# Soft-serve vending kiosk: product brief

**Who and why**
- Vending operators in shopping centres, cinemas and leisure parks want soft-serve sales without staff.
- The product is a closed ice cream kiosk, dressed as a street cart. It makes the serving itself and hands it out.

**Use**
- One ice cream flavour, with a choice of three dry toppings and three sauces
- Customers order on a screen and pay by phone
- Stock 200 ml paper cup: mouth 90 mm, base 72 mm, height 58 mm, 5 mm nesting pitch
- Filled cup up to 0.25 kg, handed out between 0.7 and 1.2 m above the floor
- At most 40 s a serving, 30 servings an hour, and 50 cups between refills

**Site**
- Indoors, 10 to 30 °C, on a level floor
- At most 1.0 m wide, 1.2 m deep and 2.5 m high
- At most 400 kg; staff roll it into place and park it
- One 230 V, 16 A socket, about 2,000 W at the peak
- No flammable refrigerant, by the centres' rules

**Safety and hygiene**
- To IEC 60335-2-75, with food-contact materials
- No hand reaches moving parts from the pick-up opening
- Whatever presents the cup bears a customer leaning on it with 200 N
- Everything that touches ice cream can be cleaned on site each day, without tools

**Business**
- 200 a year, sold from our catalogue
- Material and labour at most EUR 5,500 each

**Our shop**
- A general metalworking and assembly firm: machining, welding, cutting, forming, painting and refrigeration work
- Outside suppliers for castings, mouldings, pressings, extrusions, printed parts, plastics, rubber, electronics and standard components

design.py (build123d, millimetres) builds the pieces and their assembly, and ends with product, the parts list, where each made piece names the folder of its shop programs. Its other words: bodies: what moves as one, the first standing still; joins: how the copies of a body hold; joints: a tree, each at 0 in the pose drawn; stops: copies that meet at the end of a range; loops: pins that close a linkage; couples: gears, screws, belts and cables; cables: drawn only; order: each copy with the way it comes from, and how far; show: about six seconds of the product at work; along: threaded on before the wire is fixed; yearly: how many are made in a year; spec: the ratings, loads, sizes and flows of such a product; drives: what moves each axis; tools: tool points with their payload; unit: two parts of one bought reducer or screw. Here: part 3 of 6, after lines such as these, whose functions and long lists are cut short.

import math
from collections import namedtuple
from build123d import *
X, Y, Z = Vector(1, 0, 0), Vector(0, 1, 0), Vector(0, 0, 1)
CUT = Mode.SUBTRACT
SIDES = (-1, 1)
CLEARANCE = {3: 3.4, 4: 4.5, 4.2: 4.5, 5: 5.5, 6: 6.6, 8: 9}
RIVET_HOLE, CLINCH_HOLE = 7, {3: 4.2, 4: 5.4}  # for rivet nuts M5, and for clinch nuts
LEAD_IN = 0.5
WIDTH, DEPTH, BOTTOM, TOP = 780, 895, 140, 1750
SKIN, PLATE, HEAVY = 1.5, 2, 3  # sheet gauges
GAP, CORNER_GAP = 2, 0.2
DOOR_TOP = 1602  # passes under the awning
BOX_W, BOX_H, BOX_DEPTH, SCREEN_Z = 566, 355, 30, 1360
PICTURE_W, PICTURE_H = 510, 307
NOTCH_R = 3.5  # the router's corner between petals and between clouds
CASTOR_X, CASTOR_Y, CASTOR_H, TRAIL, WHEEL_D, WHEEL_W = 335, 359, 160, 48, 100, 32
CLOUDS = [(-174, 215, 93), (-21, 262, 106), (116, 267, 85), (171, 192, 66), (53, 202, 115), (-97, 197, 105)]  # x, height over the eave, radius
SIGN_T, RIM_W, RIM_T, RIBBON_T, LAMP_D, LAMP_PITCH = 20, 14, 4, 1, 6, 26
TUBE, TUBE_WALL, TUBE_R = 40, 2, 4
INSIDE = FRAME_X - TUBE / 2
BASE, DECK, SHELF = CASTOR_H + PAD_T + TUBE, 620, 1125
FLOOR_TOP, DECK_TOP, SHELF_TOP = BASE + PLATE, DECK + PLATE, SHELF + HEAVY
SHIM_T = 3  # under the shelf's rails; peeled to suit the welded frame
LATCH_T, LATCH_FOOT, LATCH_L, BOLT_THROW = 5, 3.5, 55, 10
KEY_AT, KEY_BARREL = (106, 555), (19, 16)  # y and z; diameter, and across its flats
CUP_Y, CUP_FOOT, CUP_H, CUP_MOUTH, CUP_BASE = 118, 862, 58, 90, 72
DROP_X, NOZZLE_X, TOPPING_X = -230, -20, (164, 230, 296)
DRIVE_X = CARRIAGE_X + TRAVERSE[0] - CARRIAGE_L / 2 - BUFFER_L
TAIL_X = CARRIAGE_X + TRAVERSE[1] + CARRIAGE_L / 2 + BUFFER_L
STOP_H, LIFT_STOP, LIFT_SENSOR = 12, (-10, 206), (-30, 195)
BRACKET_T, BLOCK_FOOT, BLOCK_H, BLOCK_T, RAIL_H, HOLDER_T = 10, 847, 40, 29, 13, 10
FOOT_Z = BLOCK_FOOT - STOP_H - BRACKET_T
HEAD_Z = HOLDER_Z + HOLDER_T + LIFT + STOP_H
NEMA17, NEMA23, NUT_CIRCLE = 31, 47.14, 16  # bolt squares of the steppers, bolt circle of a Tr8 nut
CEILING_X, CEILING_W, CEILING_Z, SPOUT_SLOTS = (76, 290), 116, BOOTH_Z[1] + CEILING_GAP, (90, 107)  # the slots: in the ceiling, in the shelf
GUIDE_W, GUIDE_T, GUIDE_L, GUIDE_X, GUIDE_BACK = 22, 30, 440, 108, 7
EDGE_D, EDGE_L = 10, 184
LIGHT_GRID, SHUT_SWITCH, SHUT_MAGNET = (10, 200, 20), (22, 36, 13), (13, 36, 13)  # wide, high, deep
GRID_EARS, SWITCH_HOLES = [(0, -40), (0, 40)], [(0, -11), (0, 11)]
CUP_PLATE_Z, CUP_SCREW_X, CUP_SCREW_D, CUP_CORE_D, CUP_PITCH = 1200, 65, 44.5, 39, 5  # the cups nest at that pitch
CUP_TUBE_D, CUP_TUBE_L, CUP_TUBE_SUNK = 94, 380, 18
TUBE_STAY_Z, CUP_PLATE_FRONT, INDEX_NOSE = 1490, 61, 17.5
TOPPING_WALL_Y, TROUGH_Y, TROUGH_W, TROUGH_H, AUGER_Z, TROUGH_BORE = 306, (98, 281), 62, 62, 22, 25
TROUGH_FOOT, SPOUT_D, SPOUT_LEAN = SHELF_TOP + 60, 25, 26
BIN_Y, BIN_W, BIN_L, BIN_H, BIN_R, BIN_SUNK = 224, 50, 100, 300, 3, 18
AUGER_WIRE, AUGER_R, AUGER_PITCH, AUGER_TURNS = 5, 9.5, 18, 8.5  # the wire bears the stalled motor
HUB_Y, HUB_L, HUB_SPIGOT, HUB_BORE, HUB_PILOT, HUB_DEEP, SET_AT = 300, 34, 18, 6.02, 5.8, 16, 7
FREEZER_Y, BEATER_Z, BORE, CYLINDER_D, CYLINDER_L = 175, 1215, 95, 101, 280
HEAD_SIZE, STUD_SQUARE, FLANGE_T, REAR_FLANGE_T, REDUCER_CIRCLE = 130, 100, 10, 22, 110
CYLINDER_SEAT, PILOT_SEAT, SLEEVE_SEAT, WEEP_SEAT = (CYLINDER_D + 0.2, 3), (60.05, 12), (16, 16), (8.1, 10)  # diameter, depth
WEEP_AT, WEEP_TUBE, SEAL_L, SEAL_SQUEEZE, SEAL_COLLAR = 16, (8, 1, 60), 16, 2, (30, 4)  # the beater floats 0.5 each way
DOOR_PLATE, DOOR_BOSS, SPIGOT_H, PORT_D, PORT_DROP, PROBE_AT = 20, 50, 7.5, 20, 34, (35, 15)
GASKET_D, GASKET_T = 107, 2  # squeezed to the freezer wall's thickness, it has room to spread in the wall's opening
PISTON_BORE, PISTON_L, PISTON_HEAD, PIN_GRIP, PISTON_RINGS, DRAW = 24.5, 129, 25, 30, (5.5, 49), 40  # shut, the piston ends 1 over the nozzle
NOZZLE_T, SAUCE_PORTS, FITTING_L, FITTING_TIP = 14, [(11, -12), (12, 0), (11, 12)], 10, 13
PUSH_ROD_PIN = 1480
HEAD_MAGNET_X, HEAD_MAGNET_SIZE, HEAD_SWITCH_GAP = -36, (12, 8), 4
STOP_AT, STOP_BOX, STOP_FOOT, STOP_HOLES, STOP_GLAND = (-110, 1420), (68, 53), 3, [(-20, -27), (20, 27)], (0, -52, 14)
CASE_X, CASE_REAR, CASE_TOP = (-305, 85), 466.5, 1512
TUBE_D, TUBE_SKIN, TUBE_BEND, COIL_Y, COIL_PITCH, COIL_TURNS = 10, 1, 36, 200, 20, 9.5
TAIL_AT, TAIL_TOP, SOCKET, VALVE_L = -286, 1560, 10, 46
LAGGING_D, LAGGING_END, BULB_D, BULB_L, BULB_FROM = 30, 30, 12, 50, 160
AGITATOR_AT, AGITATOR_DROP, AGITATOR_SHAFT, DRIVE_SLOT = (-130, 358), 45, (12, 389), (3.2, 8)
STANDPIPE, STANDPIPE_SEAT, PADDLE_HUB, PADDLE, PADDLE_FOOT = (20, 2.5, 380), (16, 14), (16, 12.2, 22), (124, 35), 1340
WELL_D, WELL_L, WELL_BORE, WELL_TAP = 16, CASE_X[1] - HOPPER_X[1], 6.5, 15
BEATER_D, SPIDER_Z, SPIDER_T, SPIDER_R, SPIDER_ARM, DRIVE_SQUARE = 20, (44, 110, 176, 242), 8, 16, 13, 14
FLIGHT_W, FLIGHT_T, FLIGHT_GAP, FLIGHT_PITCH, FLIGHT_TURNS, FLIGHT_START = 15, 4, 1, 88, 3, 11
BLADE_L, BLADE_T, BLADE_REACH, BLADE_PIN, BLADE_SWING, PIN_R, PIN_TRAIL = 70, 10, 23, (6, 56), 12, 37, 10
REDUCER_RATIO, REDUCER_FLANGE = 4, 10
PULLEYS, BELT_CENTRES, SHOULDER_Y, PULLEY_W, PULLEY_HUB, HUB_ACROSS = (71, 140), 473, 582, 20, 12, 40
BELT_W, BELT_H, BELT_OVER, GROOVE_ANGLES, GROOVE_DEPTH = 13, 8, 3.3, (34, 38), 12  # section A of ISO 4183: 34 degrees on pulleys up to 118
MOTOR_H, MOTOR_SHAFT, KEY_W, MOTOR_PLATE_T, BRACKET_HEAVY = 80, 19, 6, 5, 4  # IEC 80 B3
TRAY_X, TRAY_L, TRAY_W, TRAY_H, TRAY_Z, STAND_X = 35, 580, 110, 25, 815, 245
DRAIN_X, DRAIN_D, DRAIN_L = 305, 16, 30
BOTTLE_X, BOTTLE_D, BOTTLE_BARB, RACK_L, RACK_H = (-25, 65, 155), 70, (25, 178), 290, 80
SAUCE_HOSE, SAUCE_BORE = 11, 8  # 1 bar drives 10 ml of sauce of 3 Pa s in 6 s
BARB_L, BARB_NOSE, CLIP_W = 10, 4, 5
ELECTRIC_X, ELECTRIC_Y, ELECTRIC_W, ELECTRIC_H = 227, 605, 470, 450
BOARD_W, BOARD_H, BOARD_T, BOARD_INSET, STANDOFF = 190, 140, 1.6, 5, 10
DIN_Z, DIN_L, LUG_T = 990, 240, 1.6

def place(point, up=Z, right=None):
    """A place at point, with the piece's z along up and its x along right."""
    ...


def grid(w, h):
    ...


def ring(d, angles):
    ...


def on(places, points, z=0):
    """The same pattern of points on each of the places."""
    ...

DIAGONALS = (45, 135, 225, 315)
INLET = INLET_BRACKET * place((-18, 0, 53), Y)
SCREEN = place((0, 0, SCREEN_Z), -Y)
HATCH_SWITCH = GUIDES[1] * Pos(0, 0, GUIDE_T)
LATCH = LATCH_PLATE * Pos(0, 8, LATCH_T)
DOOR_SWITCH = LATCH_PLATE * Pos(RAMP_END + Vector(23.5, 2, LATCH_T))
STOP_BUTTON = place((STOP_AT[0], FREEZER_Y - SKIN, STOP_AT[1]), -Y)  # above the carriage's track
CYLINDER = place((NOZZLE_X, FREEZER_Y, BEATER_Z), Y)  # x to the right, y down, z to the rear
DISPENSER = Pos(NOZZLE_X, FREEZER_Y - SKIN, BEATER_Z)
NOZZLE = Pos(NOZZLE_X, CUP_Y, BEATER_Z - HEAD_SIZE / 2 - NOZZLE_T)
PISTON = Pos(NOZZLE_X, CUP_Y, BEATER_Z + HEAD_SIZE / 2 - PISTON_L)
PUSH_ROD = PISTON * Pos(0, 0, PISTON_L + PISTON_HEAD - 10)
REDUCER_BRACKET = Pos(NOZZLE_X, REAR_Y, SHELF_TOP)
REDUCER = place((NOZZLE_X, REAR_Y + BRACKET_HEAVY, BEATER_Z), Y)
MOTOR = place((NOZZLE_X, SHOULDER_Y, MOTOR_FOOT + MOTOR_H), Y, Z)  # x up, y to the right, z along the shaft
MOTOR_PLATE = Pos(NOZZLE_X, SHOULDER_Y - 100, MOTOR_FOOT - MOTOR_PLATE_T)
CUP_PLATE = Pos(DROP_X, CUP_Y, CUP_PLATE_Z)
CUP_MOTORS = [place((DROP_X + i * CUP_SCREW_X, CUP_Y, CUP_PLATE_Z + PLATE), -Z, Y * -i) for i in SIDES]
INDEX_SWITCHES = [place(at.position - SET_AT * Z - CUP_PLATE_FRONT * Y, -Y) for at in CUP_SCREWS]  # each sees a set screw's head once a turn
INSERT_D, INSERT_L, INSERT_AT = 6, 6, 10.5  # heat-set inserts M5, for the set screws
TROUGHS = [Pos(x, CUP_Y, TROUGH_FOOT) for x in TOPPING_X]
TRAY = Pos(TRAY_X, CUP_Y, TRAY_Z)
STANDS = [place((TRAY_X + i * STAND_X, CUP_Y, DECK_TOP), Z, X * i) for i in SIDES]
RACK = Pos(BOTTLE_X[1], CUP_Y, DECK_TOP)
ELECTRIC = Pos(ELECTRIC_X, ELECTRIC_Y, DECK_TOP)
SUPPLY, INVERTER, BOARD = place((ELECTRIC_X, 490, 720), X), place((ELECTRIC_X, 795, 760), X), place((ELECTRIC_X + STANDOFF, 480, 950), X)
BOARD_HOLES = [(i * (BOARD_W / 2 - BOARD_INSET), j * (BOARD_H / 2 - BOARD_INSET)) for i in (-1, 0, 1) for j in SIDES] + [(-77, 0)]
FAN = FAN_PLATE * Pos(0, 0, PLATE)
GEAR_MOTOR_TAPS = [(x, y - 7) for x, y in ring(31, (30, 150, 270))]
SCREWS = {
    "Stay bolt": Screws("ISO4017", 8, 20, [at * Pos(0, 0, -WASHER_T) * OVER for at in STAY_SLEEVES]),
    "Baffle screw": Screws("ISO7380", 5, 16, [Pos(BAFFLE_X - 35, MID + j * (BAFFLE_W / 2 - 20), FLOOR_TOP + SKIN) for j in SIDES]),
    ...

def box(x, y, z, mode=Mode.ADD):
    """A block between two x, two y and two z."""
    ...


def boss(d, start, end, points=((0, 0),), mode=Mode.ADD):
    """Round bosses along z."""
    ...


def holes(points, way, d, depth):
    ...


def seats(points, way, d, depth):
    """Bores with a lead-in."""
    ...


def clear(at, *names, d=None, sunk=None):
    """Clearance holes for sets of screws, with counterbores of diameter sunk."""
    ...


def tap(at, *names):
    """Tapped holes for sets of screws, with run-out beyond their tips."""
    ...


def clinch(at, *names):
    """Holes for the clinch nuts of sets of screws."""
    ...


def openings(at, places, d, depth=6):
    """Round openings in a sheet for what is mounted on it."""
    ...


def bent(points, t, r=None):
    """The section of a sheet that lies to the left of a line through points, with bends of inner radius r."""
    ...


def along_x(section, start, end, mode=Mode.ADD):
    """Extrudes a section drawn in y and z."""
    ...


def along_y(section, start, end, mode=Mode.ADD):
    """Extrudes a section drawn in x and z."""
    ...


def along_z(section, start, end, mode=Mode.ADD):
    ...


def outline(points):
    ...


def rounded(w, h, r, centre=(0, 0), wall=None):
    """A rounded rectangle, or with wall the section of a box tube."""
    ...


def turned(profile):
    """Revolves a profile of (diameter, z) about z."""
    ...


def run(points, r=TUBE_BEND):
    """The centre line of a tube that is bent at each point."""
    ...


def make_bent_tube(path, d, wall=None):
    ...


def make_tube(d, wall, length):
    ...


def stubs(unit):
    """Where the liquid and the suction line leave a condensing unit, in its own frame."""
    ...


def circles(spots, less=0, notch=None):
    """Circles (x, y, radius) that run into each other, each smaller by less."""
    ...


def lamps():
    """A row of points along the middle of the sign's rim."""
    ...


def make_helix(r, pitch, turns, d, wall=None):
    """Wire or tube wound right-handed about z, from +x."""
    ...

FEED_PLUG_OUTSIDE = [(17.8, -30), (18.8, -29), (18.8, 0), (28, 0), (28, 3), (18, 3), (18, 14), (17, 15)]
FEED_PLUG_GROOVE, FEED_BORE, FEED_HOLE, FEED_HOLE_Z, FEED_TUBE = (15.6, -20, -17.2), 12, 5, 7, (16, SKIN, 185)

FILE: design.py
def make_feed_plug():
    with BuildPart() as plug:
        turned([(FEED_BORE, FEED_PLUG_OUTSIDE[0][1]), *FEED_PLUG_OUTSIDE, (FEED_BORE, FEED_PLUG_OUTSIDE[-1][1])])
        groove(*FEED_PLUG_GROOVE)
        holes([(FEED_BORE, 0, FEED_HOLE_Z)], -X, FEED_HOLE, FEED_BORE)  # meters the mix, which runs in by its weight
    return plug.part


def make_feed_tube():  # stands clear of the mix, and lets the cylinder draw its air
    return make_tube(*FEED_TUBE)


def groove(d, start, end):
    """A square groove round z, down to diameter d."""
    revolve(Plane.XZ * outline([(d / 2, start), (d, start), (d, end), (d / 2, end)]), Axis.Z, mode=CUT)


def make_push_rod_ear():  # a rib from the collar down to the front flange, which both back the wall
    reach, foot = FREEZER_Y - SKIN - CUP_Y, BEATER_Z + HEAD_SIZE / 2 + 4 - PUSH_ROD_PIN
    with BuildPart() as ear:
        with BuildSketch() as plan:
            Polygon((-12, -12), (reach - 30, -20), (reach - 12, foot), (reach, foot), (reach, 28), (-12, 12), align=None)
            fillet(plan.vertices().group_by(Axis.X)[0], 8)
            Circle(2.6, mode=CUT)
        extrude(amount=HEAVY)
    return ear.part


def make_cup_plate():
    with BuildPart() as plate:
        along_y(bent([(97, -30), (97, PLATE), (-97, PLATE), (-97, -30)], PLATE), -56, FREEZER_Y - SKIN - CUP_Y)
        along_x(bent([(0, PLATE), (-CUP_PLATE_FRONT, PLATE), (-CUP_PLATE_FRONT, -30)], PLATE), -85, 85)
        boss(CUP_TUBE_D + 0.4, 0, PLATE, mode=CUT)
        openings(CUP_PLATE, INDEX_SWITCHES, 8.5)
        openings(CUP_PLATE, CUP_MOTORS, 12.4)
        clear(CUP_PLATE, "Cup motor screw")
    return plate.part


def make_cup_tube():  # guides the rims right down to the screws
    return make_tube(CUP_TUBE_D, SKIN, CUP_TUBE_L)


def make_tube_stay():  # ties the cup tube to the wall
    front, rear = -56, FREEZER_Y - SKIN - CUP_Y
    with BuildPart() as stay:
        along_z(rounded(-2 * front, rear - front, 3, (0, (front + rear) / 2)), 0, PLATE)
        boss(CUP_TUBE_D + 0.4, 0, PLATE, mode=CUT)
    return stay.part


CUP_HUB_D, CUP_HUB_L, CUP_CORE_L, SCROLL_REST = 22, 14, 15, 330  # so many degrees from its tip, the scroll carries the stack at rest
SCROLL = [(0, 0.7, 1.5), (30, 0, 1.8), (140, 0, 1.8), (300, 0, 9), (450, 0, 7)]  # degrees from its tip; its upper and lower face, below the helix


def make_cup_screw(left):
    """The scroll's thin tip enters between the two lowest rims. Its tail then lets go of the lower cup, and its wedge drives that cup 6 mm off the stack."""
    with BuildPart() as screw:
        boss(CUP_CORE_D, CUP_HUB_L, CUP_HUB_L + CUP_CORE_L)
        for start, end in zip(SCROLL, SCROLL[1:]):
            steps, sections = (end[0] - start[0]) // 10, []
            for k in range(steps + 1):
                angle, upper, lower = (a + (b - a) * k / steps for a, b in zip(start, end))
                turn = SCROLL_REST - angle if left else 180 + angle - SCROLL_REST
                root, crest = CUP_CORE_D / 2 - 1, CUP_SCREW_D / 2
                section = Plane.XZ * outline([(root, upper), (crest, upper), (crest, lower), (root, lower)])
                sections.append(Pos(0, 0, CUP_HUB_L + 1 + CUP_PITCH * angle / 360) * Rot(0, 0, turn) * section)
            loft(sections)
        boss(CUP_HUB_D, 0, CUP_HUB_L)
        seats([(0, 0, 0)], Z, HUB_BORE, CUP_HUB_L + CUP_CORE_L)
        holes([(0, CUP_HUB_D, SET_AT)], -Y, INSERT_D, CUP_HUB_D - INSERT_AT + INSERT_L)
        holes([(0, CUP_HUB_D, SET_AT)], -Y, 5.3, CUP_HUB_D)
    return screw.part


def make_insert():
    with BuildPart() as insert:
        boss(INSERT_D, -INSERT_L, 0)
        holes([(0, 0, 0)], -Z, SCREWS["Cup set screw"].d, INSERT_L)
    return insert.part


def make_left_cup_screw():
    return make_cup_screw(True)


def make_right_cup_screw():
    return make_cup_screw(False)


# Beater and dispensing head

SQUARE_START = CYLINDER_L + REAR_FLANGE_T - 3.5
BEATER_PROFILE = [(10.95, -7.5), (11.95, -7), (11.95, 6.5), (BEATER_D - 2, 6.5), (BEATER_D, 7.5), (BEATER_D, SQUARE_START + 26), (BEATER_D - 4, SQUARE_START + 28)]


def make_beater_shaft():
    with BuildPart() as shaft:
        turned([(0, BEATER_PROFILE[0][1]), *BEATER_PROFILE, (0, BEATER_PROFILE[-1][1])])
        with BuildSketch(Plane.XY.offset(SQUARE_START)):
            Circle(BEATER_D)
            Rectangle(DRIVE_SQUARE, DRIVE_SQUARE, mode=CUT)
        extrude(amount=30, mode=CUT)
    return shaft.part


FLIGHT_R = BORE / 2 - FLIGHT_GAP - FLIGHT_W / 2
FLIGHT = CYLINDER * Pos(0, 0, FLIGHT_START) * Rot(0, 0, 180 - 360 * (SPIDER_Z[0] - FLIGHT_START) / FLIGHT_PITCH)
EDGE_R = BORE / 2 - 0.03
BLADE_LEAN = math.degrees(math.acos((EDGE_R**2 - PIN_R**2 - BLADE_REACH**2) / (2 * PIN_R * BLADE_REACH)))
BLADE = Rot(0, 0, -PIN_TRAIL) * Pos(PIN_R, 0) * Rot(0, 0, BLADE_LEAN)  # on a spider: at the pin, with x toward the edge


def make_beater_spider():  # one arm bears the flight, the other a blade's pin and a nose that keeps the blade near the wall
    pin, nose = BLADE.position, (BLADE * Rot(0, 0, BLADE_SWING) * Pos(10, BLADE_T)).position
    with BuildPart() as spider:
        with BuildSketch():
            Rectangle(FLIGHT_R, SPIDER_ARM, align=(Align.MAX, Align.CENTER))
            Circle(FLIGHT_R - FLIGHT_W / 2 - 0.1, mode=Mode.INTERSECT)
            Circle(SPIDER_R)
            SlotCenterPoint(pin / 2, pin, SPIDER_ARM)
            SlotCenterPoint(0.3 * pin + nose / 2, nose, BLADE_T)
            Circle(BEATER_D / 2 + 0.15, mode=CUT)
            with Locations(pin):
                Circle(BLADE_PIN[0] / 2 + 0.05, mode=CUT)
        extrude(amount=SPIDER_T / 2, both=True)
    return spider.part


def make_beater_flight():  # a ribbon close to the wall, which drives the ice cream to the port
    with BuildPart() as flight:
        with BuildLine():
            path = Helix(FLIGHT_PITCH, FLIGHT_PITCH * FLIGHT_TURNS, FLIGHT_R)
        with BuildSketch(Plane(path @ 0, x_dir=X, z_dir=Y)):
            Rectangle(FLIGHT_W, FLIGHT_T)
        sweep(path=path, is_frenet=True)
    return flight.part


def make_blade_pin():
    with BuildPart() as pin:
        boss(BLADE_PIN[0], -BLADE_PIN[1] / 2, BLADE_PIN[1] / 2)
    return pin.part


BLADE_HEEL, BLADE_BACK, BLADE_FLATS, BLADE_SLOT = 9, 8, (5, 12), BLADE_PIN[0] + 0.2
BLADE_NOTCH = (SPIDER_T + 1, SPIDER_ARM / 2 + 0.5)  # wide, and deep from the pin
BLADE_SECTION = [(-BLADE_HEEL, -BLADE_BACK), (BLADE_FLATS[0], -BLADE_BACK), (BLADE_REACH, 0), (BLADE_FLATS[1], BLADE_T / 2), (-BLADE_HEEL, BLADE_T / 2)]


def make_scraper_blade():
    """It is laid over its pin from outside, and the cylinder's wall keeps it there. The edge leads, so the ice cream presses it on the wall."""
    with BuildPart() as blade:
        along_z(outline(BLADE_SECTION), -BLADE_L / 2, BLADE_L / 2)
        box((-BLADE_SLOT / 2, BLADE_SLOT / 2), (-BLADE_SLOT / 2, BLADE_T), (-BLADE_L, BLADE_L), CUT)
        box((-BLADE_HEEL, BLADE_NOTCH[1]), (-BLADE_T, BLADE_T), (-BLADE_NOTCH[0] / 2, BLADE_NOTCH[0] / 2), CUT)
    return blade.part


def make_seal_collar():
    return make_ring(SEAL_COLLAR[0], BEATER_D + 0.3, SEAL_COLLAR[1])


def make_door_gasket():
    return make_tube(GASKET_D, (GASKET_D - BORE) / 2, GASKET_T)


def make_dispensing_door():
    half, piston = HEAD_SIZE / 2, CUP_Y - FREEZER_Y + SKIN
    with BuildPart() as door:
        along_y(rounded(HEAD_SIZE, HEAD_SIZE, 10), -DOOR_PLATE, 0)
        box((-DOOR_BOSS / 2, DOOR_BOSS / 2), (piston - DOOR_BOSS / 2, -DOOR_PLATE), (-half, half))
        with BuildSketch(Plane.XZ):
            Circle(BORE / 2 - 0.2)
        extrude(amount=-SPIGOT_H)
        seats([(0, piston, half)], -Z, PISTON_BORE, HEAD_SIZE)
        seats([(0, SPIGOT_H, 0)], -Y, *SLEEVE_SEAT)  # the beater's sleeve
        seats([(HEAD_MAGNET_X, -DOOR_PLATE / 2, half)], -Z, *HEAD_MAGNET_SIZE)
        holes([(0, SPIGOT_H, -PORT_DROP)], -Y, PORT_D, SPIGOT_H - piston)  # its edge, which the lower piston ring crosses, is rounded by hand
        holes([(PROBE_AT[0], -DOOR_PLATE, PROBE_AT[1])], Y, 8, DOOR_PLATE + SPIGOT_H)
        clear(DISPENSER, "Door stud")
        tap(DISPENSER, "Nozzle screw")
    return door.part


def make_star_nozzle():
    with BuildPart() as nozzle:
        with BuildSketch():
            RectangleRounded(DOOR_BOSS, DOOR_BOSS, 3)
            Circle(5, mode=CUT)
            with PolarLocations(5, 6, 30):
                SlotOverall(11, 3.6, mode=CUT)
        extrude(amount=NOZZLE_T)
        clear(NOZZLE, "Nozzle screw")
        for x, y in SAUCE_PORTS:
            holes([(x, y, 0)], Z, 4, NOZZLE_T / 2 + 3)
            holes([(DOOR_BOSS / 2, y, NOZZLE_T / 2)], -X, 5, DOOR_BOSS / 2 - x)
            holes([(DOOR_BOSS / 2, y, NOZZLE_T / 2)], -X, 6, FITTING_L + 0.2)
    return nozzle.part


PISTON_D, RING_ROOT, RING_WIDE, RAM_SEAT, PIN_HOLE = PISTON_BORE - 0.1, 20.2, 3.6, (12.2, 18), 5.2
PISTON_PROFILE = [(PISTON_D - 1.5, 0), (PISTON_D, 1.5), (PISTON_D, PISTON_L), (PIN_GRIP, PISTON_L), (PIN_GRIP, PISTON_L + PISTON_HEAD - 1), (PIN_GRIP - 2, PISTON_L + PISTON_HEAD)]


def make_piston():
    top = PISTON_L + PISTON_HEAD
    with BuildPart() as piston:
        turned([(0, 0), *PISTON_PROFILE, (0, top)])
        for z in PISTON_RINGS:
            groove(RING_ROOT, z - RING_WIDE / 2, z + RING_WIDE / 2)
        seats([(0, 0, top)], -Z, *RAM_SEAT)
        clear(PISTON, "Piston pin", d=PIN_HOLE)
    return piston.part


PULLEY_BORE, KEYWAY_TOP = MOTOR_SHAFT + 0.02, MOTOR_SHAFT / 2 + 2.8


def vee(width, depth, angle, outside, middle):
    """A belt's or its groove's section, as radius and z."""
    narrow = width / 2 - depth * math.tan(math.radians(angle / 2))
    return [(outside, middle - width / 2), (outside - depth, middle - narrow), (outside - depth, middle + narrow), (outside, middle + width / 2)]


def make_pulley(pitch_d, angle):
    high = PULLEY_W + PULLEY_HUB
    with BuildPart() as pulley:
        boss(pitch_d + 2 * BELT_OVER, 0, PULLEY_W)
        boss(HUB_ACROSS, PULLEY_W, high)
        revolve(Plane.XZ * outline(vee(BELT_W, GROOVE_DEPTH, angle, pitch_d / 2 + BELT_OVER, PULLEY_W / 2)), Axis.Z, mode=CUT)
        seats([(0, 0, 0)], Z, PULLEY_BORE, high)
        box((0, KEYWAY_TOP), (-KEY_W / 2, KEY_W / 2), (0, high), CUT)  # DIN 6885 keyway
        holes([(HUB_ACROSS / 2, 0, PULLEY_W + PULLEY_HUB / 2)], -X, 6, HUB_ACROSS / 2 - KEYWAY_TOP + 0.5)
    return pulley.part


def make_motor_pulley():
    return make_pulley(PULLEYS[0], GROOVE_ANGLES[0])


def make_reducer_pulley():
    return make_pulley(PULLEYS[1], GROOVE_ANGLES[1])


def make_reducer_bracket():
    high = BEATER_Z - SHELF_TOP + HEAD_SIZE / 2 + 5
    with BuildPart() as bracket:
        along_x(bent([(0, high), (0, 0), (46, 0)], BRACKET_HEAVY), -72, 72)
        openings(REDUCER_BRACKET, [REDUCER], 60.5)
        clear(REDUCER_BRACKET, "Reducer screw", "Bracket screw")
    return bracket.part


def make_motor_plate():
    with BuildPart() as plate:
        along_z(rounded(230, 206, 8), 0, MOTOR_PLATE_T)
        clear(MOTOR_PLATE, "Motor bolt", "Jack screw")
    return plate.part


# Toppings and wet side

THROAT_W, THROAT_L, THROAT_BEVEL, OUTLET_D, BIN_LID_T, BIN_PLUG = 24, 76, 8, 20, 4, 5


def make_topping_stand():
    front, half = TROUGH_Y[0] - 10 - CUP_Y, INSIDE - 2 - TOPPING_X[1]
    with BuildPart() as stand:
        along_x(bent([(TOPPING_WALL_Y - CUP_Y, 0), (front, 0), (front, SHELF_TOP - TROUGH_FOOT)], PLATE), -half, half)
        openings(TROUGHS[1], TROUGHS, OUTLET_D + 1)
        clear(TROUGHS[1], "Trough screw", d=RIVET_HOLE)
    return stand.part


SPOUT_H = TROUGH_FOOT - PLATE - CEILING_Z


def make_straight_spout():
    return make_tube(SPOUT_D, SKIN, SPOUT_H)


def make_slanted_spout():  # the spouts meet over one station, beside the hatch
    with BuildPart() as spout:
        with Locations((0, 0, -2 * SPOUT_H)):
            add(make_tube(SPOUT_D, SKIN, 3 * SPOUT_H))
        with Locations(Rot(0, SPOUT_LEAN, 0)):
            Box(4 * SPOUT_H, 4 * SPOUT_H, SPOUT_H, align=(Align.CENTER, Align.CENTER, Align.MAX), mode=Mode.INTERSECT)
    return spout.part


def make_trough():  # its closed bore is longer than toppings run by themselves; it is drawn off its auger with the bin on it
    front, rear = (y - CUP_Y for y in TROUGH_Y)
    floor, middle = TROUGH_H - BIN_SUNK, (0, BIN_Y - CUP_Y)
    with BuildPart() as trough:
        along_z(rounded(TROUGH_W, rear - front, 3, (0, (front + rear) / 2)), 0, TROUGH_H)
        along_z(rounded(BIN_W + 0.5, BIN_L + 0.5, 3.2, middle), floor, TROUGH_H, CUT)
        along_z(rounded(THROAT_W, THROAT_L, 6, middle), AUGER_Z, floor, CUT)
        chamfer(trough.faces().filter_by(Axis.Z).filter_by_position(Axis.Z, floor - 0.1, floor + 0.1)[0].inner_wires()[0].edges(), THROAT_BEVEL)
        seats([(0, rear, AUGER_Z)], -Y, TROUGH_BORE, rear + 13)
        holes([(0, 0, 0)], Z, OUTLET_D, AUGER_Z)
        clear(TROUGHS[0], "Trough screw", d=6.5)  # the trough is set to its auger
    return trough.part


def make_bin():
    with BuildPart() as tube:
        along_z(rounded(BIN_W, BIN_L, BIN_R, wall=SKIN), 0, BIN_H)
    return tube.part

def make_bin_lid():
    with BuildPart() as lid:
        along_z(rounded(BIN_W + 4, BIN_L + 4, 5), 0, BIN_LID_T)
        along_z(rounded(BIN_W - 2 * SKIN - 0.6, BIN_L - 2 * SKIN - 0.6, 2), -BIN_PLUG, 0)
    return lid.part


HUB_D, HUB_NOSE = TROUGH_BORE - 0.8, 2 * AUGER_R - AUGER_WIRE - 0.2
HUB_PROFILE = [(HUB_D - 1, 0), (HUB_D, 0.5), (HUB_D, HUB_L - 1), (HUB_D - 2, HUB_L), (HUB_NOSE, HUB_L), (HUB_NOSE, HUB_L + HUB_SPIGOT - 1), (HUB_NOSE - 2, HUB_L + HUB_SPIGOT)]


def make_auger_hub():
    with BuildPart() as hub:
        turned([(0, 0), *HUB_PROFILE, (0, HUB_L + HUB_SPIGOT)])
        seats([(0, 0, 0)], Z, HUB_BORE, HUB_DEEP)
        holes([(0, 0, 0)], Z, HUB_PILOT, HUB_DEEP + 1)
        holes([(0, HUB_D, SET_AT)], -Y, 4, HUB_D)
    return hub.part


def make_auger():
    return make_helix(AUGER_R, AUGER_PITCH, AUGER_TURNS, AUGER_WIRE)


DRAIN = Pos(DRAIN_X, CUP_Y, TRAY_Z)


def make_drip_tray():
    with BuildPart() as tray:
        along_x(bent([(-TRAY_W / 2, TRAY_H), (-TRAY_W / 2, 0), (TRAY_W / 2, 0), (TRAY_W / 2, TRAY_H)], SKIN), -TRAY_L / 2, TRAY_L / 2)
        openings(TRAY, [DRAIN], 13)
    return tray.part


def make_tray_end():
    with BuildPart() as end:
        along_z(rounded(TRAY_W, TRAY_H, 2 * SKIN, (0, TRAY_H / 2)), 0, SKIN)
    return end.part


def make_drain_stub():
    return make_tube(DRAIN_D, SKIN, DRAIN_L)


def make_tray_stand():
    high = TRAY_Z - DECK_TOP
    with BuildPart() as stand:
        along_y(bent([(-28, 0), (0, 0), (0, high - PLATE), (44, high - PLATE)], PLATE), -40, 40)
        along_z(rounded(22, 102, 10, (DRAIN_X - TRAY_X - STAND_X, -40)), high - PLATE, high, CUT)  # the tray's stub slides out to the front
        clear(STANDS[1], "Stand screw")
    return stand.part


def make_sauce_rack():
    half, high = RACK_L / 2, RACK_H - SKIN
    with BuildPart() as rack:
        along_y(bent([(-half - 24, 0), (SKIN - half, 0), (SKIN - half, high), (half - SKIN, high), (half - SKIN, 0), (half + 24, 0)], SKIN), -48, 48)
        openings(RACK, [Pos(x, CUP_Y, DECK_TOP + RACK_H) for x in BOTTLE_X], BOTTLE_D)
        for x in BOTTLE_X:  # each bottle snaps out to the front
            box([x - BOTTLE_X[1] + i * (BOTTLE_D - 1) / 2 for i in SIDES], (-BOTTLE_D, 0), (high, RACK_H), CUT)
        clear(RACK, "Rack screw")
    return rack.part


# Electrics


def make_electrical_plate():  # its top is folded over the electrics as a drip roof
    half, head = ELECTRIC_W / 2, SHELF - TUBE - SHIM_T - PLATE - DECK_TOP
    with BuildPart() as plate:
        along_y(bent([(-30, 0), (0, 0), (0, head), (INSIDE - ELECTRIC_X - 2, head)], PLATE), 6 - half, half - 6)
        along_z(bent([(-25, -half), (0, -half), (0, half), (-25, half)], PLATE), 6, ELECTRIC_H)
        clear(ELECTRIC, "Plate screw", "Plate head screw", "Supply screw")
        clinch(ELECTRIC, "Inverter screw", "Driver screw", "DIN rail screw", "Earth screw")
        openings(ELECTRIC, on([BOARD], BOARD_HOLES, -STANDOFF), CLINCH_HOLE[3])
    return plate.part


def make_controller_board():
    with BuildPart() as board:
        box((-BOARD_W / 2, BOARD_W / 2), (-BOARD_H / 2, BOARD_H / 2), (0, BOARD_T))
        boss(3.2, 0, BOARD_T, BOARD_HOLES, CUT)
    return board.part


# Bought parts

HEADS = {  # diameter or width across flats, height, width of the socket
    "ISO4762": {3: (5.5, 3, 2.5), 4: (7, 4, 3), 5: (8.5, 5, 4), 6: (10, 6, 5)},
    "ISO7380": {3: (5.7, 1.65, 2), 4: (7.6, 2.2, 2.5), 5: (9.5, 2.75, 3)},
    "DIN7984": {5: (8.5, 3.5, 3)},
    "TAPPING": {4.2: (8, 3.4, 2.5)},
    "ISO4017": {5: (8, 3.5, 0), 8: (13, 5.3, 0)},
}
NUT_SIZES = {5: (8, 4.7, 1.5), 6: (10, 5.2, 1.8), 8: (13, 6.8, 2.4)}  # across flats, height, height of a lock nut's collar
THUMB_HEADS = {4: (16, 9.5, 3.5), 5: (20, 11.5, 4)}  # DIN 464: diameter, height, height of the knurl
CLINCH_SIZES = {3: (6.3, 1.5), 4: (7.9, 2)}
WHEEL_AT = Vector(0, TRAIL, WHEEL_D / 2 - CASTOR_H)
SENSOR_L, STEPPER_L, RIVET_NUT_L, RIVET_NUT_NECK = 50, 34, 10, 4.5
HINGE_D, HINGE_HALF, LEAF_W, LEAF_T = 16, 50, 30, 3
CUP_SENSOR_L, INDEX_SWITCH_L, PROBE_SEAL_T, TIE_HIGH, BRAKE_L, KEY_L = 35, 60, 1.5, 11, 30, 30
PROBE_L = DOOR_PLATE + SPIGOT_H + 0.8 * PROBE_SEAL_T
PROBE_STEM, PROBE_KNURL = SPIGOT_H + FREEZER_Y - SKIN - CUP_Y + DOOR_BOSS / 2 + GAP, (16, 14)  # the stem ends in front of the piston's boss


def hexagon(across, start, end, mode=Mode.ADD):
    with BuildSketch() as sketch:
        RegularPolygon(across / 2, 6, major_radius=False)
    along_z(sketch.sketch, start, end, mode)


def make_screw(standard, d, length):
    with BuildPart() as screw:
        boss(d, -length, 0)
        if standard == "STUD":
            boss(d + 1.5, -1, 0)
        elif standard == "ISO4026":
            hexagon(d / 2, -d / 2, 0, CUT)
        elif standard == "ISO4017":
            hexagon(HEADS[standard][d][0], 0, HEADS[standard][d][1])
        elif standard == "THUMB":
            across, high, knurl = THUMB_HEADS[d]
            boss(2 * d, 0, high)
            boss(across, high - knurl, high)
        elif standard == "DETENT":
            boss(d + 3, 0, 2)
            boss(d, 2, 10)
            with Locations(place((0, 0, 17), Y)):
                Torus(10, 0.75)
            with Locations((0, d / 2 - 0.55, -PIN_GRIP - 1)):
                Sphere(1)
        elif standard in HEADS:
            across, high, socket = HEADS[standard][d]
            top = across if standard in ("ISO4762", "DIN7984") else 0.6 * across
            turned([(0, 0), (across, 0), (across, 0.3 * high), (top, high), (0, high)])
            hexagon(socket, 0.4 * high, high, CUT)
    return screw.part


def make_nut(d, across, high, collar=0):
    with BuildPart() as nut:
        hexagon(across, 0, high)
        if collar:
            boss(0.92 * across, high, high + collar)
        boss(d, 0, high + collar, mode=CUT)
    return nut.part


def make_clinch_nut(d):
    across, high = CLINCH_SIZES[d]
    return make_turned([(d, -0.9), (CLINCH_HOLE[d], -0.9), (CLINCH_HOLE[d], 0), (across, 0), (across, high), (d, high)])


def make_cable_tie():
    with BuildPart() as tie:
        box((-12.5, 12.5), (-12.5, 12.5), (0, 2))
        with Locations(place((-2.5, 0, TIE_HIGH), X)):
            add(make_ring(19, 16, 5))
    return tie.part


def make_ring(outside, bore, length):
    return make_tube(outside, (outside - bore) / 2, length)


def make_o_ring(bore, cord):
    with BuildPart() as seal:
        Torus((bore + cord) / 2, cord / 2)
    return seal.part


def make_turned(profile):
    with BuildPart() as part:
        turned(profile)
    return part.part


def make_rivet_nut():
    return make_turned([(5.6, 0), (RIVET_HOLE, 0), (RIVET_HOLE, -RIVET_NUT_L), (5, -RIVET_NUT_L), (5, -RIVET_NUT_NECK), (5.6, -RIVET_NUT_NECK)])


def make_grommet(hole, bore, sheet):
    """A flange on the sheet, and a conical lip that is pushed through it."""
    flange, lip = hole + 6, 1.08 * hole
    return make_turned([(bore, 2), (flange - 2, 2), (flange, 0), (hole, 0), (hole, -sheet), (lip, -sheet), (hole - 1, -sheet - 3), (bore, -sheet - 3)])


def make_circlip():
    with BuildPart() as clip:
        boss(12.5, 0, 1, [(0, 0.35)])
        box((-4.2, 4.2), (-7.5, -3), (0, 1))
        boss(CIRCLIP_GROOVE[0], 0, 1, mode=CUT)
        box((-1.2, 1.2), (-8, 0), (0, 1), CUT)
    return clip.part


def make_earth_lug():
    with BuildPart() as lug:
        boss(8, 0, LUG_T)
        box((0, 8), (-2, 2), (0, LUG_T))
        with Locations(place((10.5, 0, 2.2), X)):
            Cylinder(2.1, 7)
        boss(4.3, 0, LUG_T, mode=CUT)
    return lug.part


def make_castor_plate():
    with BuildPart() as plate:
        along_z(rounded(85, 100, 8), -3, 0)
        boss(64, -12, -3)
        boss(9, -3, 0, grid(60, 80), CUT)
        boss(16, -17, -12)
        boss(24, -19, -17)  # the king pin's head
    return plate.part


def make_castor_fork(brake=False):
    outside, leg = WHEEL_W / 2 + 6, 18
    with BuildSketch() as side:
        SlotCenterToCenter(math.hypot(TRAIL, WHEEL_AT.Z), 2 * leg, rotation=math.degrees(math.atan2(WHEEL_AT.Z, TRAIL)))
    with BuildPart() as fork:
        along_x(Pos(TRAIL / 2, WHEEL_AT.Z / 2) * side.sketch, -outside, outside)
        box((-outside, outside), (-40, 40), (-12, 30), CUT)
        box((3 - outside, outside - 3), (-40, 100), (-CASTOR_H, -16.8), CUT)
        boss(64, -16.8, -12)
        boss(16.2, -17, -12, mode=CUT)
        with Locations(place(WHEEL_AT, X)):
            Cylinder(5, 2 * outside)
        if brake:  # on the right-hand castors
            along_x(outline([(15, -33), (60, -40), (102, -30), (102, -33), (60, -43), (15, -36)]), -14, 14)
            with Locations(place((0, 17, -35), X)):
                Cylinder(4, 2 * outside - 2)
    return fork.part


def make_castor_wheel():
    with BuildPart() as wheel:
        boss(WHEEL_D, -WHEEL_W / 2, WHEEL_W / 2)
        fillet(wheel.edges().filter_by(GeomType.CIRCLE), 12)
        boss(24, -WHEEL_W / 2 - 2.8, WHEEL_W / 2 + 2.8)
        boss(10.1, -WHEEL_W, WHEEL_W, mode=CUT)
    return wheel.part


def make_hinge_pin():
    with BuildPart() as half:
        turned([(0, -HINGE_HALF), (6, -HINGE_HALF), (HINGE_D, 10 - HINGE_HALF), (HINGE_D, 0), (9, 0), (9, 34), (7, 36), (0, 36)])
        box((-HINGE_D / 2, LEAF_T - HINGE_D / 2), (2, LEAF_W), (12 - HINGE_HALF, -1))
    return half.part


def make_hinge_knuckle():
    with BuildPart() as half:
        turned([(9.1, 0), (HINGE_D, 0), (HINGE_D, HINGE_HALF - 10), (6, HINGE_HALF), (0, HINGE_HALF), (0, 38), (9.1, 38)])
        box((-HINGE_D / 2, LEAF_T - HINGE_D / 2), (-LEAF_W, -2), (1, HINGE_HALF - 12))
    return half.part


def make_door_seal():
    with BuildPart() as seal:
        along_z(outline([(-7, 0), (-7, -1), (7, -GAP), (7, -1.5), (-5, -0.6), (7, -0.6), (7, 0)]), 0, DOOR_TOP - BOTTOM - 10)
    return seal.part


def make_shutter_edge():
    with BuildPart() as edge:
        with BuildSketch(Plane.YZ):
            with Locations((EDGE_D / 2, -1)):
                Rectangle(2 * EDGE_D, 2, align=(Align.MIN, Align.CENTER))
                Circle(EDGE_D / 2)
                Circle(EDGE_D / 2 - 1.5, mode=CUT)
        extrude(amount=EDGE_L / 2, both=True)
    return edge.part


def make_light_grid():
    (wide, high, deep), face = LIGHT_GRID, GUIDE_W - GUIDE_BACK
    with BuildPart() as strip:
        box((face - wide, face), (-high / 2, high / 2), (0, deep))
        for _, y in GRID_EARS:
            box((-6, face), (y - 6, y + 6), (0, 4))
        boss(CLEARANCE[4], 0, 4, GRID_EARS, CUT)
    return strip.part


def make_coded_switch():
    with BuildPart() as switch:
        along_z(rounded(*SHUT_SWITCH[:2], 2, (GUIDE_W / 2 - GUIDE_BACK, 0)), 0, SHUT_SWITCH[2])
        clear(HATCH_SWITCH, "Hatch switch screw")
    return switch.part


def make_hatch_magnet():
    with BuildPart() as magnet:
        along_z(rounded(*SHUT_MAGNET[:2], 2), 0, SHUT_MAGNET[2])
        boss(4, 0, SHUT_MAGNET[2], SWITCH_HOLES, CUT)
    return magnet.part


def make_key_release():
    across, flats = KEY_BARREL
    with BuildPart() as lock:
        boss(across, -KEY_L, 0)
        box((-flats / 2, flats / 2), (-across, across), (-KEY_L, 0), Mode.INTERSECT)
        turned([(0, 0), (23, 0), (23, 2), (20, 4), (0, 4)])
        box((-1, 1), (-4, 4), (-10, 4), CUT)
    return lock.part


def make_latch_case():
    with BuildPart() as case:
        box((-14, 14), (0, LATCH_L), (0, 32))
        box((-26, 26), (0, LATCH_L), (0, LATCH_FOOT))
        holes([(0, 0, 16)], Y, 8.2, 50)
        with Locations(place((0, 12 + BOLT_THROW / 2, 16), Y)):
            Cylinder(6.1, 4 + BOLT_THROW, mode=CUT)  # the travel of the bolt's collar
        clear(LATCH, "Latch screw")
    return case.part


def make_latch_bolt():
    return make_turned([(0, -5), (3, -5), (8, -3), (8, 18), (12, 18), (12, 22), (8, 22), (8, 45), (0, 45)])


def make_door_switch():
    with BuildPart() as switch:
        box((-14, 16), (-14, 14), (0, 16))
        with Locations(place((-18, 0, 8), X)):
            Cylinder(2.5, 8)
        clear(DOOR_SWITCH, "Switch screw")
    return switch.part


def make_touch_screen():
    deep = BOX_DEPTH - SKIN
    with BuildPart() as screen:
        along_z(rounded(PICTURE_W + 20, PICTURE_H + 14, 4), 0, deep)
        along_z(rounded(PICTURE_W, PICTURE_H, 1), deep, deep + 1)
        tap(SCREEN, "Screen screw")
    return screen.part


def make_lamp_string():
    with BuildPart() as string:
        along_z(circles(CLOUDS, notch=NOTCH_R), 0, RIBBON_T)
        along_z(circles(CLOUDS, RIM_W), 0, RIBBON_T, CUT)
        with Locations(*[(x, y, RIBBON_T) for x, y in lamps()]):
            Cone(LAMP_D / 2, LAMP_D / 3, RIM_T + 1, align=(Align.CENTER, Align.CENTER, Align.MIN))
    return string.part


def make_mains_inlet():
    with BuildPart() as inlet:
        along_z(rounded(52, 30, 4), 0, 3)
        box((-16, 16), (-12, 12), (-25, 0))
        along_z(rounded(29, 21, 3), -17, 3, CUT)
        for x, y in ((-6.5, -3), (6.5, -3), (0, 5)):
            box((x - 2.5, x + 2.5), (y - 1, y + 1), (-17, -3))
        clear(INLET, "Inlet screw")
    return inlet.part


def make_stop_button():
    side, deep = STOP_BOX
    with BuildPart() as station:
        along_z(rounded(side, side, 5), 0, deep)
        turned([(d, deep + z) for d, z in ((0, 0), (29, 0), (29, 14), (20, 14), (20, 26), (40, 26), (40, 35), (32, 39), (0, 39))])
        with Locations(place(STOP_GLAND, Y)):
            Cylinder(10, side / 2, align=(Align.CENTER, Align.CENTER, Align.MIN))
        boss(10, STOP_FOOT, deep, STOP_HOLES, CUT)
        clear(STOP_BUTTON, "Stop button screw")
    return station.part


def make_head_magnet():
    d, high = HEAD_MAGNET_SIZE
    return make_turned([(0, -high), (d - 1, -high), (d + 0.06, LEAD_IN - high), (d + 0.06, 0), (0, 0)])


PROBE_GROOVE = (4.2, 1 - SKIN - WELL_L, 3 - SKIN - WELL_L)


def make_hopper_probe():
    with BuildPart() as probe:
        boss(WELL_BORE - 0.1, -SKIN - WELL_L, 20)
        boss(8, 1 - WELL_TAP, 0)
        hexagon(14, 0, 6)
        groove(*PROBE_GROOVE)
    return probe.part


def make_cylinder_probe():  # unscrewed by hand for washing
    across, grip = PROBE_KNURL
    with BuildPart() as probe:
        boss(8, 0, PROBE_STEM)
        boss(14, PROBE_L, PROBE_L + 3)
        boss(across, PROBE_STEM, PROBE_STEM + grip)
    return probe.part


def make_mix_coupling():
    return make_turned([(6, -22), (22, -22), (22, 0), (16, 0), (16, 12), (7.5, 12), (7.5, 28), (6, 28)])


def make_sensor(length=SENSOR_L):
    """An M8 x 1 barrel on its nose."""
    with BuildPart() as sensor:
        boss(8, 0, length)
    return sensor.part


def make_buffer():
    return make_turned([(0, -8), (4, -8), (4, 0), (10, 0), (10, STOP_H - 1), (8, STOP_H), (0, STOP_H)])


def make_stepper(side, length, corner, pilot, shaft):
    """The flange lies on z = 0, the body below it."""
    with BuildPart() as motor:
        box((-side / 2, side / 2), (-side / 2, side / 2), (-length, 0))
        chamfer(motor.edges().filter_by(Axis.Z), corner)
        boss(pilot[0], 0, pilot[1])
        boss(shaft + 0.1, -12, pilot[1], mode=CUT)
        box((-8, 8), (-side / 2 - 4, -side / 2), (2 - length, 9 - length))  # socket
    return motor.part


def make_traverse_motor():
    with BuildPart() as motor:
        add(make_stepper(56.4, 56, 1, (38.1, 1.6), 8))
        boss(5.1, -5, 0, grid(NEMA23, NEMA23), CUT)
        with Locations(*[(x, y, -56) for x, y in grid(NEMA23 + 4, NEMA23 + 4)]):
            Box(13.6, 13.6, 102, mode=CUT)
        boss(48, -56 - BRAKE_L, -56)
    return motor.part


def make_screw_motor(brake=False):
    with BuildPart() as motor:
        add(make_stepper(42.3, STEPPER_L, 4.5, (22, 2), 8))
        boss(3, -4.5, 0, grid(NEMA17, NEMA17), CUT)
        if brake:
            boss(38, -STEPPER_L - BRAKE_L, -STEPPER_L)
    return motor.part


def make_spindle(length):
    return make_turned([(0, -12), (8, -12), (8, length - 1), (6, length), (0, length)])


def make_lead_nut():
    with BuildPart() as nut:
        turned([(8.1, -10), (10.2, -10), (10.2, 0), (22, 0), (22, 3.5), (10.2, 3.5), (10.2, 5), (8.1, 5)])
        boss(3.5, 0, 3.5, ring(NUT_CIRCLE, DIAGONALS), CUT)
    return nut.part


BALL_SCREW_L = TAIL_X - DRIVE_X + 10
CIRCLIP_GROOVE = (9.6, BALL_SCREW_L + 8, BALL_SCREW_L + 9.1)  # DIN 471


def make_ball_screw():
    end = BALL_SCREW_L
    with BuildPart() as screw:
        turned([(0, -41), (10, -41), (10, -26), (12, -26), (12, -16), (12.01, -16), (12.01, 0), (16, 0), (16, end), (10.01, end), (10.01, end + 11), (0, end + 11)])
        groove(*CIRCLIP_GROOVE)
    return screw.part


def make_ball_nut():
    with BuildPart() as nut:
        turned([(16.1, -10), (48, -10), (48, 0), (28, 0), (28, 47), (16.1, 47)])
        box((-24, 24), (-20, 20), (-10, 47), Mode.INTERSECT)
        boss(5.5, -10, 0, ring(38, DIAGONALS), CUT)
    return nut.part


def make_shaft_nut():
    return make_turned([(12, 0), (16, 0), (16, 2), (22, 2), (22, 9), (12, 9)])


def make_coupling():
    return make_turned([(10, 0), (25, 0), (25, 30), (8, 30), (8, 15), (10, 15)])


def rail_section(play=0):
    half, waist = 6 + play, 5 + play
    side = [(half, 0), (half, 4.5 - play), (waist, 5.5), (half, 6.5 + play), (half, 8 + play)]
    return outline([*side, *[(-x, z) for x, z in side[::-1]]])


def make_lift_rail():
    half = (HEAD_Z - FOOT_Z - BRACKET_T) / 2 - 2
    with BuildPart() as rail:
        along_y(rail_section(), -half, half)
        with Locations(*[(0, y, 8) for y in range(-100, 101, 25)]):
            CounterBoreHole(1.75, 3, 4.5)
    return rail.part


def make_runner():
    with BuildPart() as runner:
        box((-13.5, 13.5), (-22.7, 22.7), (3, RAIL_H))
        along_y(rail_section(0.03), -23, 23, CUT)
        boss(3, RAIL_H - 3.5, RAIL_H, grid(20, 20), CUT)
    return runner.part


def make_gear_motor():
    with BuildPart() as motor:
        boss(37, -24, 0, [(0, -7)])
        boss(34.5, -65, -24, [(0, -7)])
        boss(12, 0, 6)
        boss(6.1, -6, 6, mode=CUT)
        boss(3, -4, 0, GEAR_MOTOR_TAPS, CUT)
    return motor.part


def make_gear_motor_shaft():
    with BuildPart() as shaft:
        boss(6, -6, 21)
        box((-3, 3), (2.5, 3), (9, 21), CUT)
    return shaft.part


ROD_NOSE, ROD_EYE = 10 + DRAW, PUSH_ROD_PIN - PUSH_ROD.position.Z


def make_push_rod_case():
    with BuildPart() as case:
        boss(22, ROD_NOSE, ROD_EYE - 55)
        along_z(rounded(40, 70, 18, (0, -16)), ROD_EYE - 55, ROD_EYE - 25)
        boss(32, ROD_EYE - 125, ROD_EYE - 55, [(0, -32)])
        box((-7.9, 7.9), (-9, 9), (ROD_EYE - 25, ROD_EYE + 9))
        holes([(-8, 0, ROD_EYE)], X, 5.2, 16)
        boss(12.1, ROD_NOSE, ROD_EYE - 60, mode=CUT)
    return case.part


def make_push_rod_ram():
    with BuildPart() as ram:
        boss(12, -7.5, ROD_EYE - 62 - DRAW)
        holes([(-6, 0, 0)], X, 5.1, 12)
    return ram.part


def make_hand_nut():
    with BuildPart() as nut:
        boss(16, 0, 10)
        with BuildSketch(Plane.XY.offset(10)):
            Circle(16)
            with PolarLocations(19, 6):
                Circle(6, mode=CUT)
        extrude(amount=12)
        boss(8, 0, 22, mode=CUT)
    return nut.part


def make_agitator_bush():
    bore, seat, deep = AGITATOR_SHAFT[0] + 0.2, STANDPIPE_SEAT[0] + 0.06, STANDPIPE_SEAT[1] - GAP
    return make_turned([(bore, -deep), (seat, -deep), (seat, 0), (STANDPIPE[0], 0), (STANDPIPE[0], GAP), (bore, GAP)])


def make_shaft_seal():  # slips on to the beater and comes out with it; it is drawn at its free length, into the face that it presses on
    bore, hub, lip, mouth = BEATER_D - 0.4, 34, 46, 37
    return make_turned([(bore, -SEAL_L), (hub, -SEAL_L), (hub, -10.5), (lip, -4.5), (lip, SEAL_SQUEEZE), (mouth, SEAL_SQUEEZE), (mouth, -2.5), (27, -7.5), (bore, -7.5)])


def barb_profile(d, root, tip):
    """The outside of a hose barb for a bore of d."""
    return [(d, root), (d, tip - BARB_NOSE), (d + 1, tip - BARB_NOSE), (d - 0.5, tip)]


def make_hose_clip():  # squeezes the hose behind a barb whose tip is the origin
    squeezed, end = SAUCE_HOSE - 0.6, -BARB_NOSE - 0.5
    with BuildPart() as clip:
        boss(squeezed + 1, end - CLIP_W, end)
        box((-2.5, 2.5), (0, squeezed / 2 + 3), (end - CLIP_W, end))  # the ear, pinched shut
        boss(squeezed, end - CLIP_W, end, mode=CUT)
    return clip.part


def make_hose_fitting():
    with BuildPart() as fitting:
        turned([(4, -FITTING_L), (6, -FITTING_L), (6, 3), *barb_profile(SAUCE_BORE, 3, FITTING_TIP), (4, FITTING_TIP)])
        add(make_nut(4, 10, 3))
    return fitting.part


REDUCER_L, SLEEVE_L = SHOULDER_Y - 2 - REDUCER.position.Y, 36


def make_reducer():
    with BuildPart() as case:
        turned([(32.1, -7), (60, -7), (60, 0), (HEAD_SIZE, 0), (HEAD_SIZE, REDUCER_FLANGE), (90, REDUCER_FLANGE), (90, REDUCER_L - 15), (60, REDUCER_L), (25.1, REDUCER_L), (25.1, SLEEVE_L - 7), (32.1, SLEEVE_L - 7)])
        clear(REDUCER, "Reducer screw")
    return case.part


def make_reducer_output():
    with BuildPart() as sleeve:
        boss(32, -7, SLEEVE_L - 7)
        with Locations((0, 0, -7)):
            Box(DRIVE_SQUARE + 0.1, DRIVE_SQUARE + 0.1, 2 * (SLEEVE_L - 8), mode=CUT)
    return sleeve.part


def make_keyed_shaft(inside):
    """A shaft end of 19 x 40 with its key, and the length that runs in the housing."""
    with BuildPart() as shaft:
        boss(25, -inside, 0)
        boss(MOTOR_SHAFT, 0, 40)
        box((0, 12), (0.02 - KEY_W / 2, KEY_W / 2 - 0.02), (4, 36))
    return shaft.part


def make_beater_motor():
    with BuildPart() as motor:
        turned([(25.1, -2), (70, -2), (140, -22), (140, -170), (156, -170), (156, -222), (126, -237), (0, -237), (0, -30), (25.1, -30)])
        with PolarLocations(72, 13, -105, 210, endpoint=True):
            with Locations((0, 0, -97)):
                Box(12, 3, 140)
        box((60, 124), (-49, 49), (-135, -37))  # terminal box
        for i in SIDES:
            box((-MOTOR_H, 10 - MOTOR_H), (i * 30, i * 77), (-163, -37))
            box((-MOTOR_H, -45), (i * 30, i * 44), (-163, -37))
        openings(MOTOR, [at * Pos(0, 0, -MOTOR_PLATE_T - 5) for at in SCREWS["Motor bolt"].places], 10, 5)
    return motor.part


def make_belt():
    big, small = (d / 2 + BELT_OVER for d in PULLEYS[::-1])
    lean = math.degrees(math.asin((big - small) / BELT_CENTRES))
    top, bottom = ring(2 * big, (-90 - lean, 0, 90 + lean)), [(x - BELT_CENTRES, y) for x, y in ring(2 * small, (90 + lean, 180, 270 - lean))]
    with BuildPart() as belt:
        with BuildLine() as path:
            ThreePointArc(*top)
            Line(top[-1], bottom[0])
            ThreePointArc(*bottom)
            Line(bottom[-1], top[0])
        sweep(Rot(0, 0, -90 - lean) * Plane.XZ.location * outline(vee(BELT_W, BELT_H, GROOVE_ANGLES[1], big, PULLEY_W / 2)), path.wire())
    return belt.part


def make_grille(rings, across, eyes=()):
    """A finger guard of wire rings on two crossed bars."""
    with BuildPart() as grille:
        with BuildSketch():
            for d in sorted(rings, reverse=True):
                Circle(d / 2 + 1)
                Circle(d / 2 - 1, mode=CUT)
            for turn in DIAGONALS[:2]:
                Rectangle(across, 3, rotation=turn)
            for eye in eyes:
                with Locations(eye):
                    Circle(4.5)
                    Circle(CLEARANCE[4] / 2, mode=CUT)
        extrude(amount=2)
    return grille.part


def fan_place(unit):
    return place((110 - unit.length / 2, 0, unit.height / 2 + 1), -X)


def make_condensing_unit(unit):
    back, half, (a, b, high) = -unit.length / 2, unit.width / 2, unit.pot
    pot = Vector(unit.length / 2 - a / 2 - 15, 0, 0)
    with BuildPart() as body:
        box((back, -back), (-half, half), (0, 2))
        boss(9, 0, 2, grid(unit.length - 60, unit.width - 30), CUT)
        box((back, back + 60), (30 - half, half - 30), (2, unit.height))  # condenser
        with Locations(fan_place(unit)):
            add(make_ring(unit.fan + 10, unit.fan + 6, 50))
            Cylinder(40, 45, align=(Align.CENTER, Align.CENTER, Align.MAX))
        with Locations(fan_place(unit) * Pos(0, 0, -2)):
            add(make_grille(range(100, unit.fan, 20), unit.fan + 9))
        box((back + 120, back + 150), (-15, 15), (2, unit.height / 2))
        with Locations(fan_place(unit)):
            Hole(4.05, 12)
        with BuildSketch(Plane.XY.offset(2)):
            with Locations(pot):
                SlotOverall(b, a, rotation=90)
        extrude(amount=high)  # compressor
        fillet(body.edges().filter_by_position(Axis.Z, high + 1.9, high + 2.1), 50)
        for stub, d, bore in zip(stubs(unit), (8, TUBE_D), (6.2, 8)):
            add(make_bent_tube(run([(pot.X, b / 2 - 20, 15 + 4 * d), (pot.X, stub.Y, 15 + 4 * d), (stub.X, stub.Y, 15 + 4 * d), stub], 12), d))
            holes([stub], -Z, bore, SOCKET)
    return body.part


def make_impeller(d, hub, deep, blades):
    with BuildPart() as fan:
        boss(8, -10, 2)
        boss(hub, 2, deep)
        with PolarLocations(d / 4, blades):
            with Locations(Pos(0, 0, deep / 2 + 1) * Rot(30, 0, 0)):
                Box(d / 2 - 10, 1.5 * (deep - 4), 1.5)
    return fan.part


def make_cabinet_fan():
    with BuildPart() as frame:
        along_z(rounded(120, 120, 6), 0, 25)
        boss(116, 0, 25, mode=CUT)
        boss(42, 0, 11)
        for turn in (45, 135):
            Box(118, 5, 3, rotation=(0, 0, turn), align=(Align.CENTER, Align.CENTER, Align.MIN))
        boss(8.1, 1, 11, mode=CUT)
        clear(FAN, "Fan screw")
    return frame.part


def make_expansion_valve():
    with BuildPart() as valve:
        boss(18, 0, VALVE_L)
        with Locations(place((-9, 0, VALVE_L / 2), -X)):
            Cylinder(6, 12)
            with Locations((0, 0, 10)):
                Cylinder(16, 8)  # thermostatic head
        boss(TUBE_D + 0.2, 0, SOCKET, mode=CUT)
        boss(6.2, VALVE_L - SOCKET, VALVE_L, mode=CUT)
        boss(3, 0, VALVE_L, mode=CUT)
    return valve.part


def make_valve_shell(keep):
    """Half of the jacket round an expansion valve and the cold tail under it."""
    foot = CASE_TOP + SKIN + SOCKET - TAIL_TOP
    with BuildPart() as shell:
        along_z(rounded(46, 42, 12, (-7, 0)), foot, VALVE_L + 6)
        boss(TUBE_D, foot, VALVE_L + 6, mode=CUT)
        boss(18, 0, VALVE_L, mode=CUT)
        holes([(-23, 0, VALVE_L / 2)], X, 32.4, 20)
        holes([(0, 0, VALVE_L / 2)], -X, 4, 30)  # the capillary
        split(bisect_by=Plane.XZ, keep=keep)
    return shell.part


def line_and_bulb(wall):
    """The section round a suction line, whose axis is z, and the bulb beside it."""
    with BuildSketch() as section:
        with Locations((-BULB_D / 2, 0)):
            SlotCenterToCenter(BULB_D, BULB_D + 2 * wall)
    return section.sketch


def make_valve_bulb():
    with BuildPart() as bulb:
        boss(BULB_D, 0, BULB_L, [(-BULB_D, 0)])
    return bulb.part
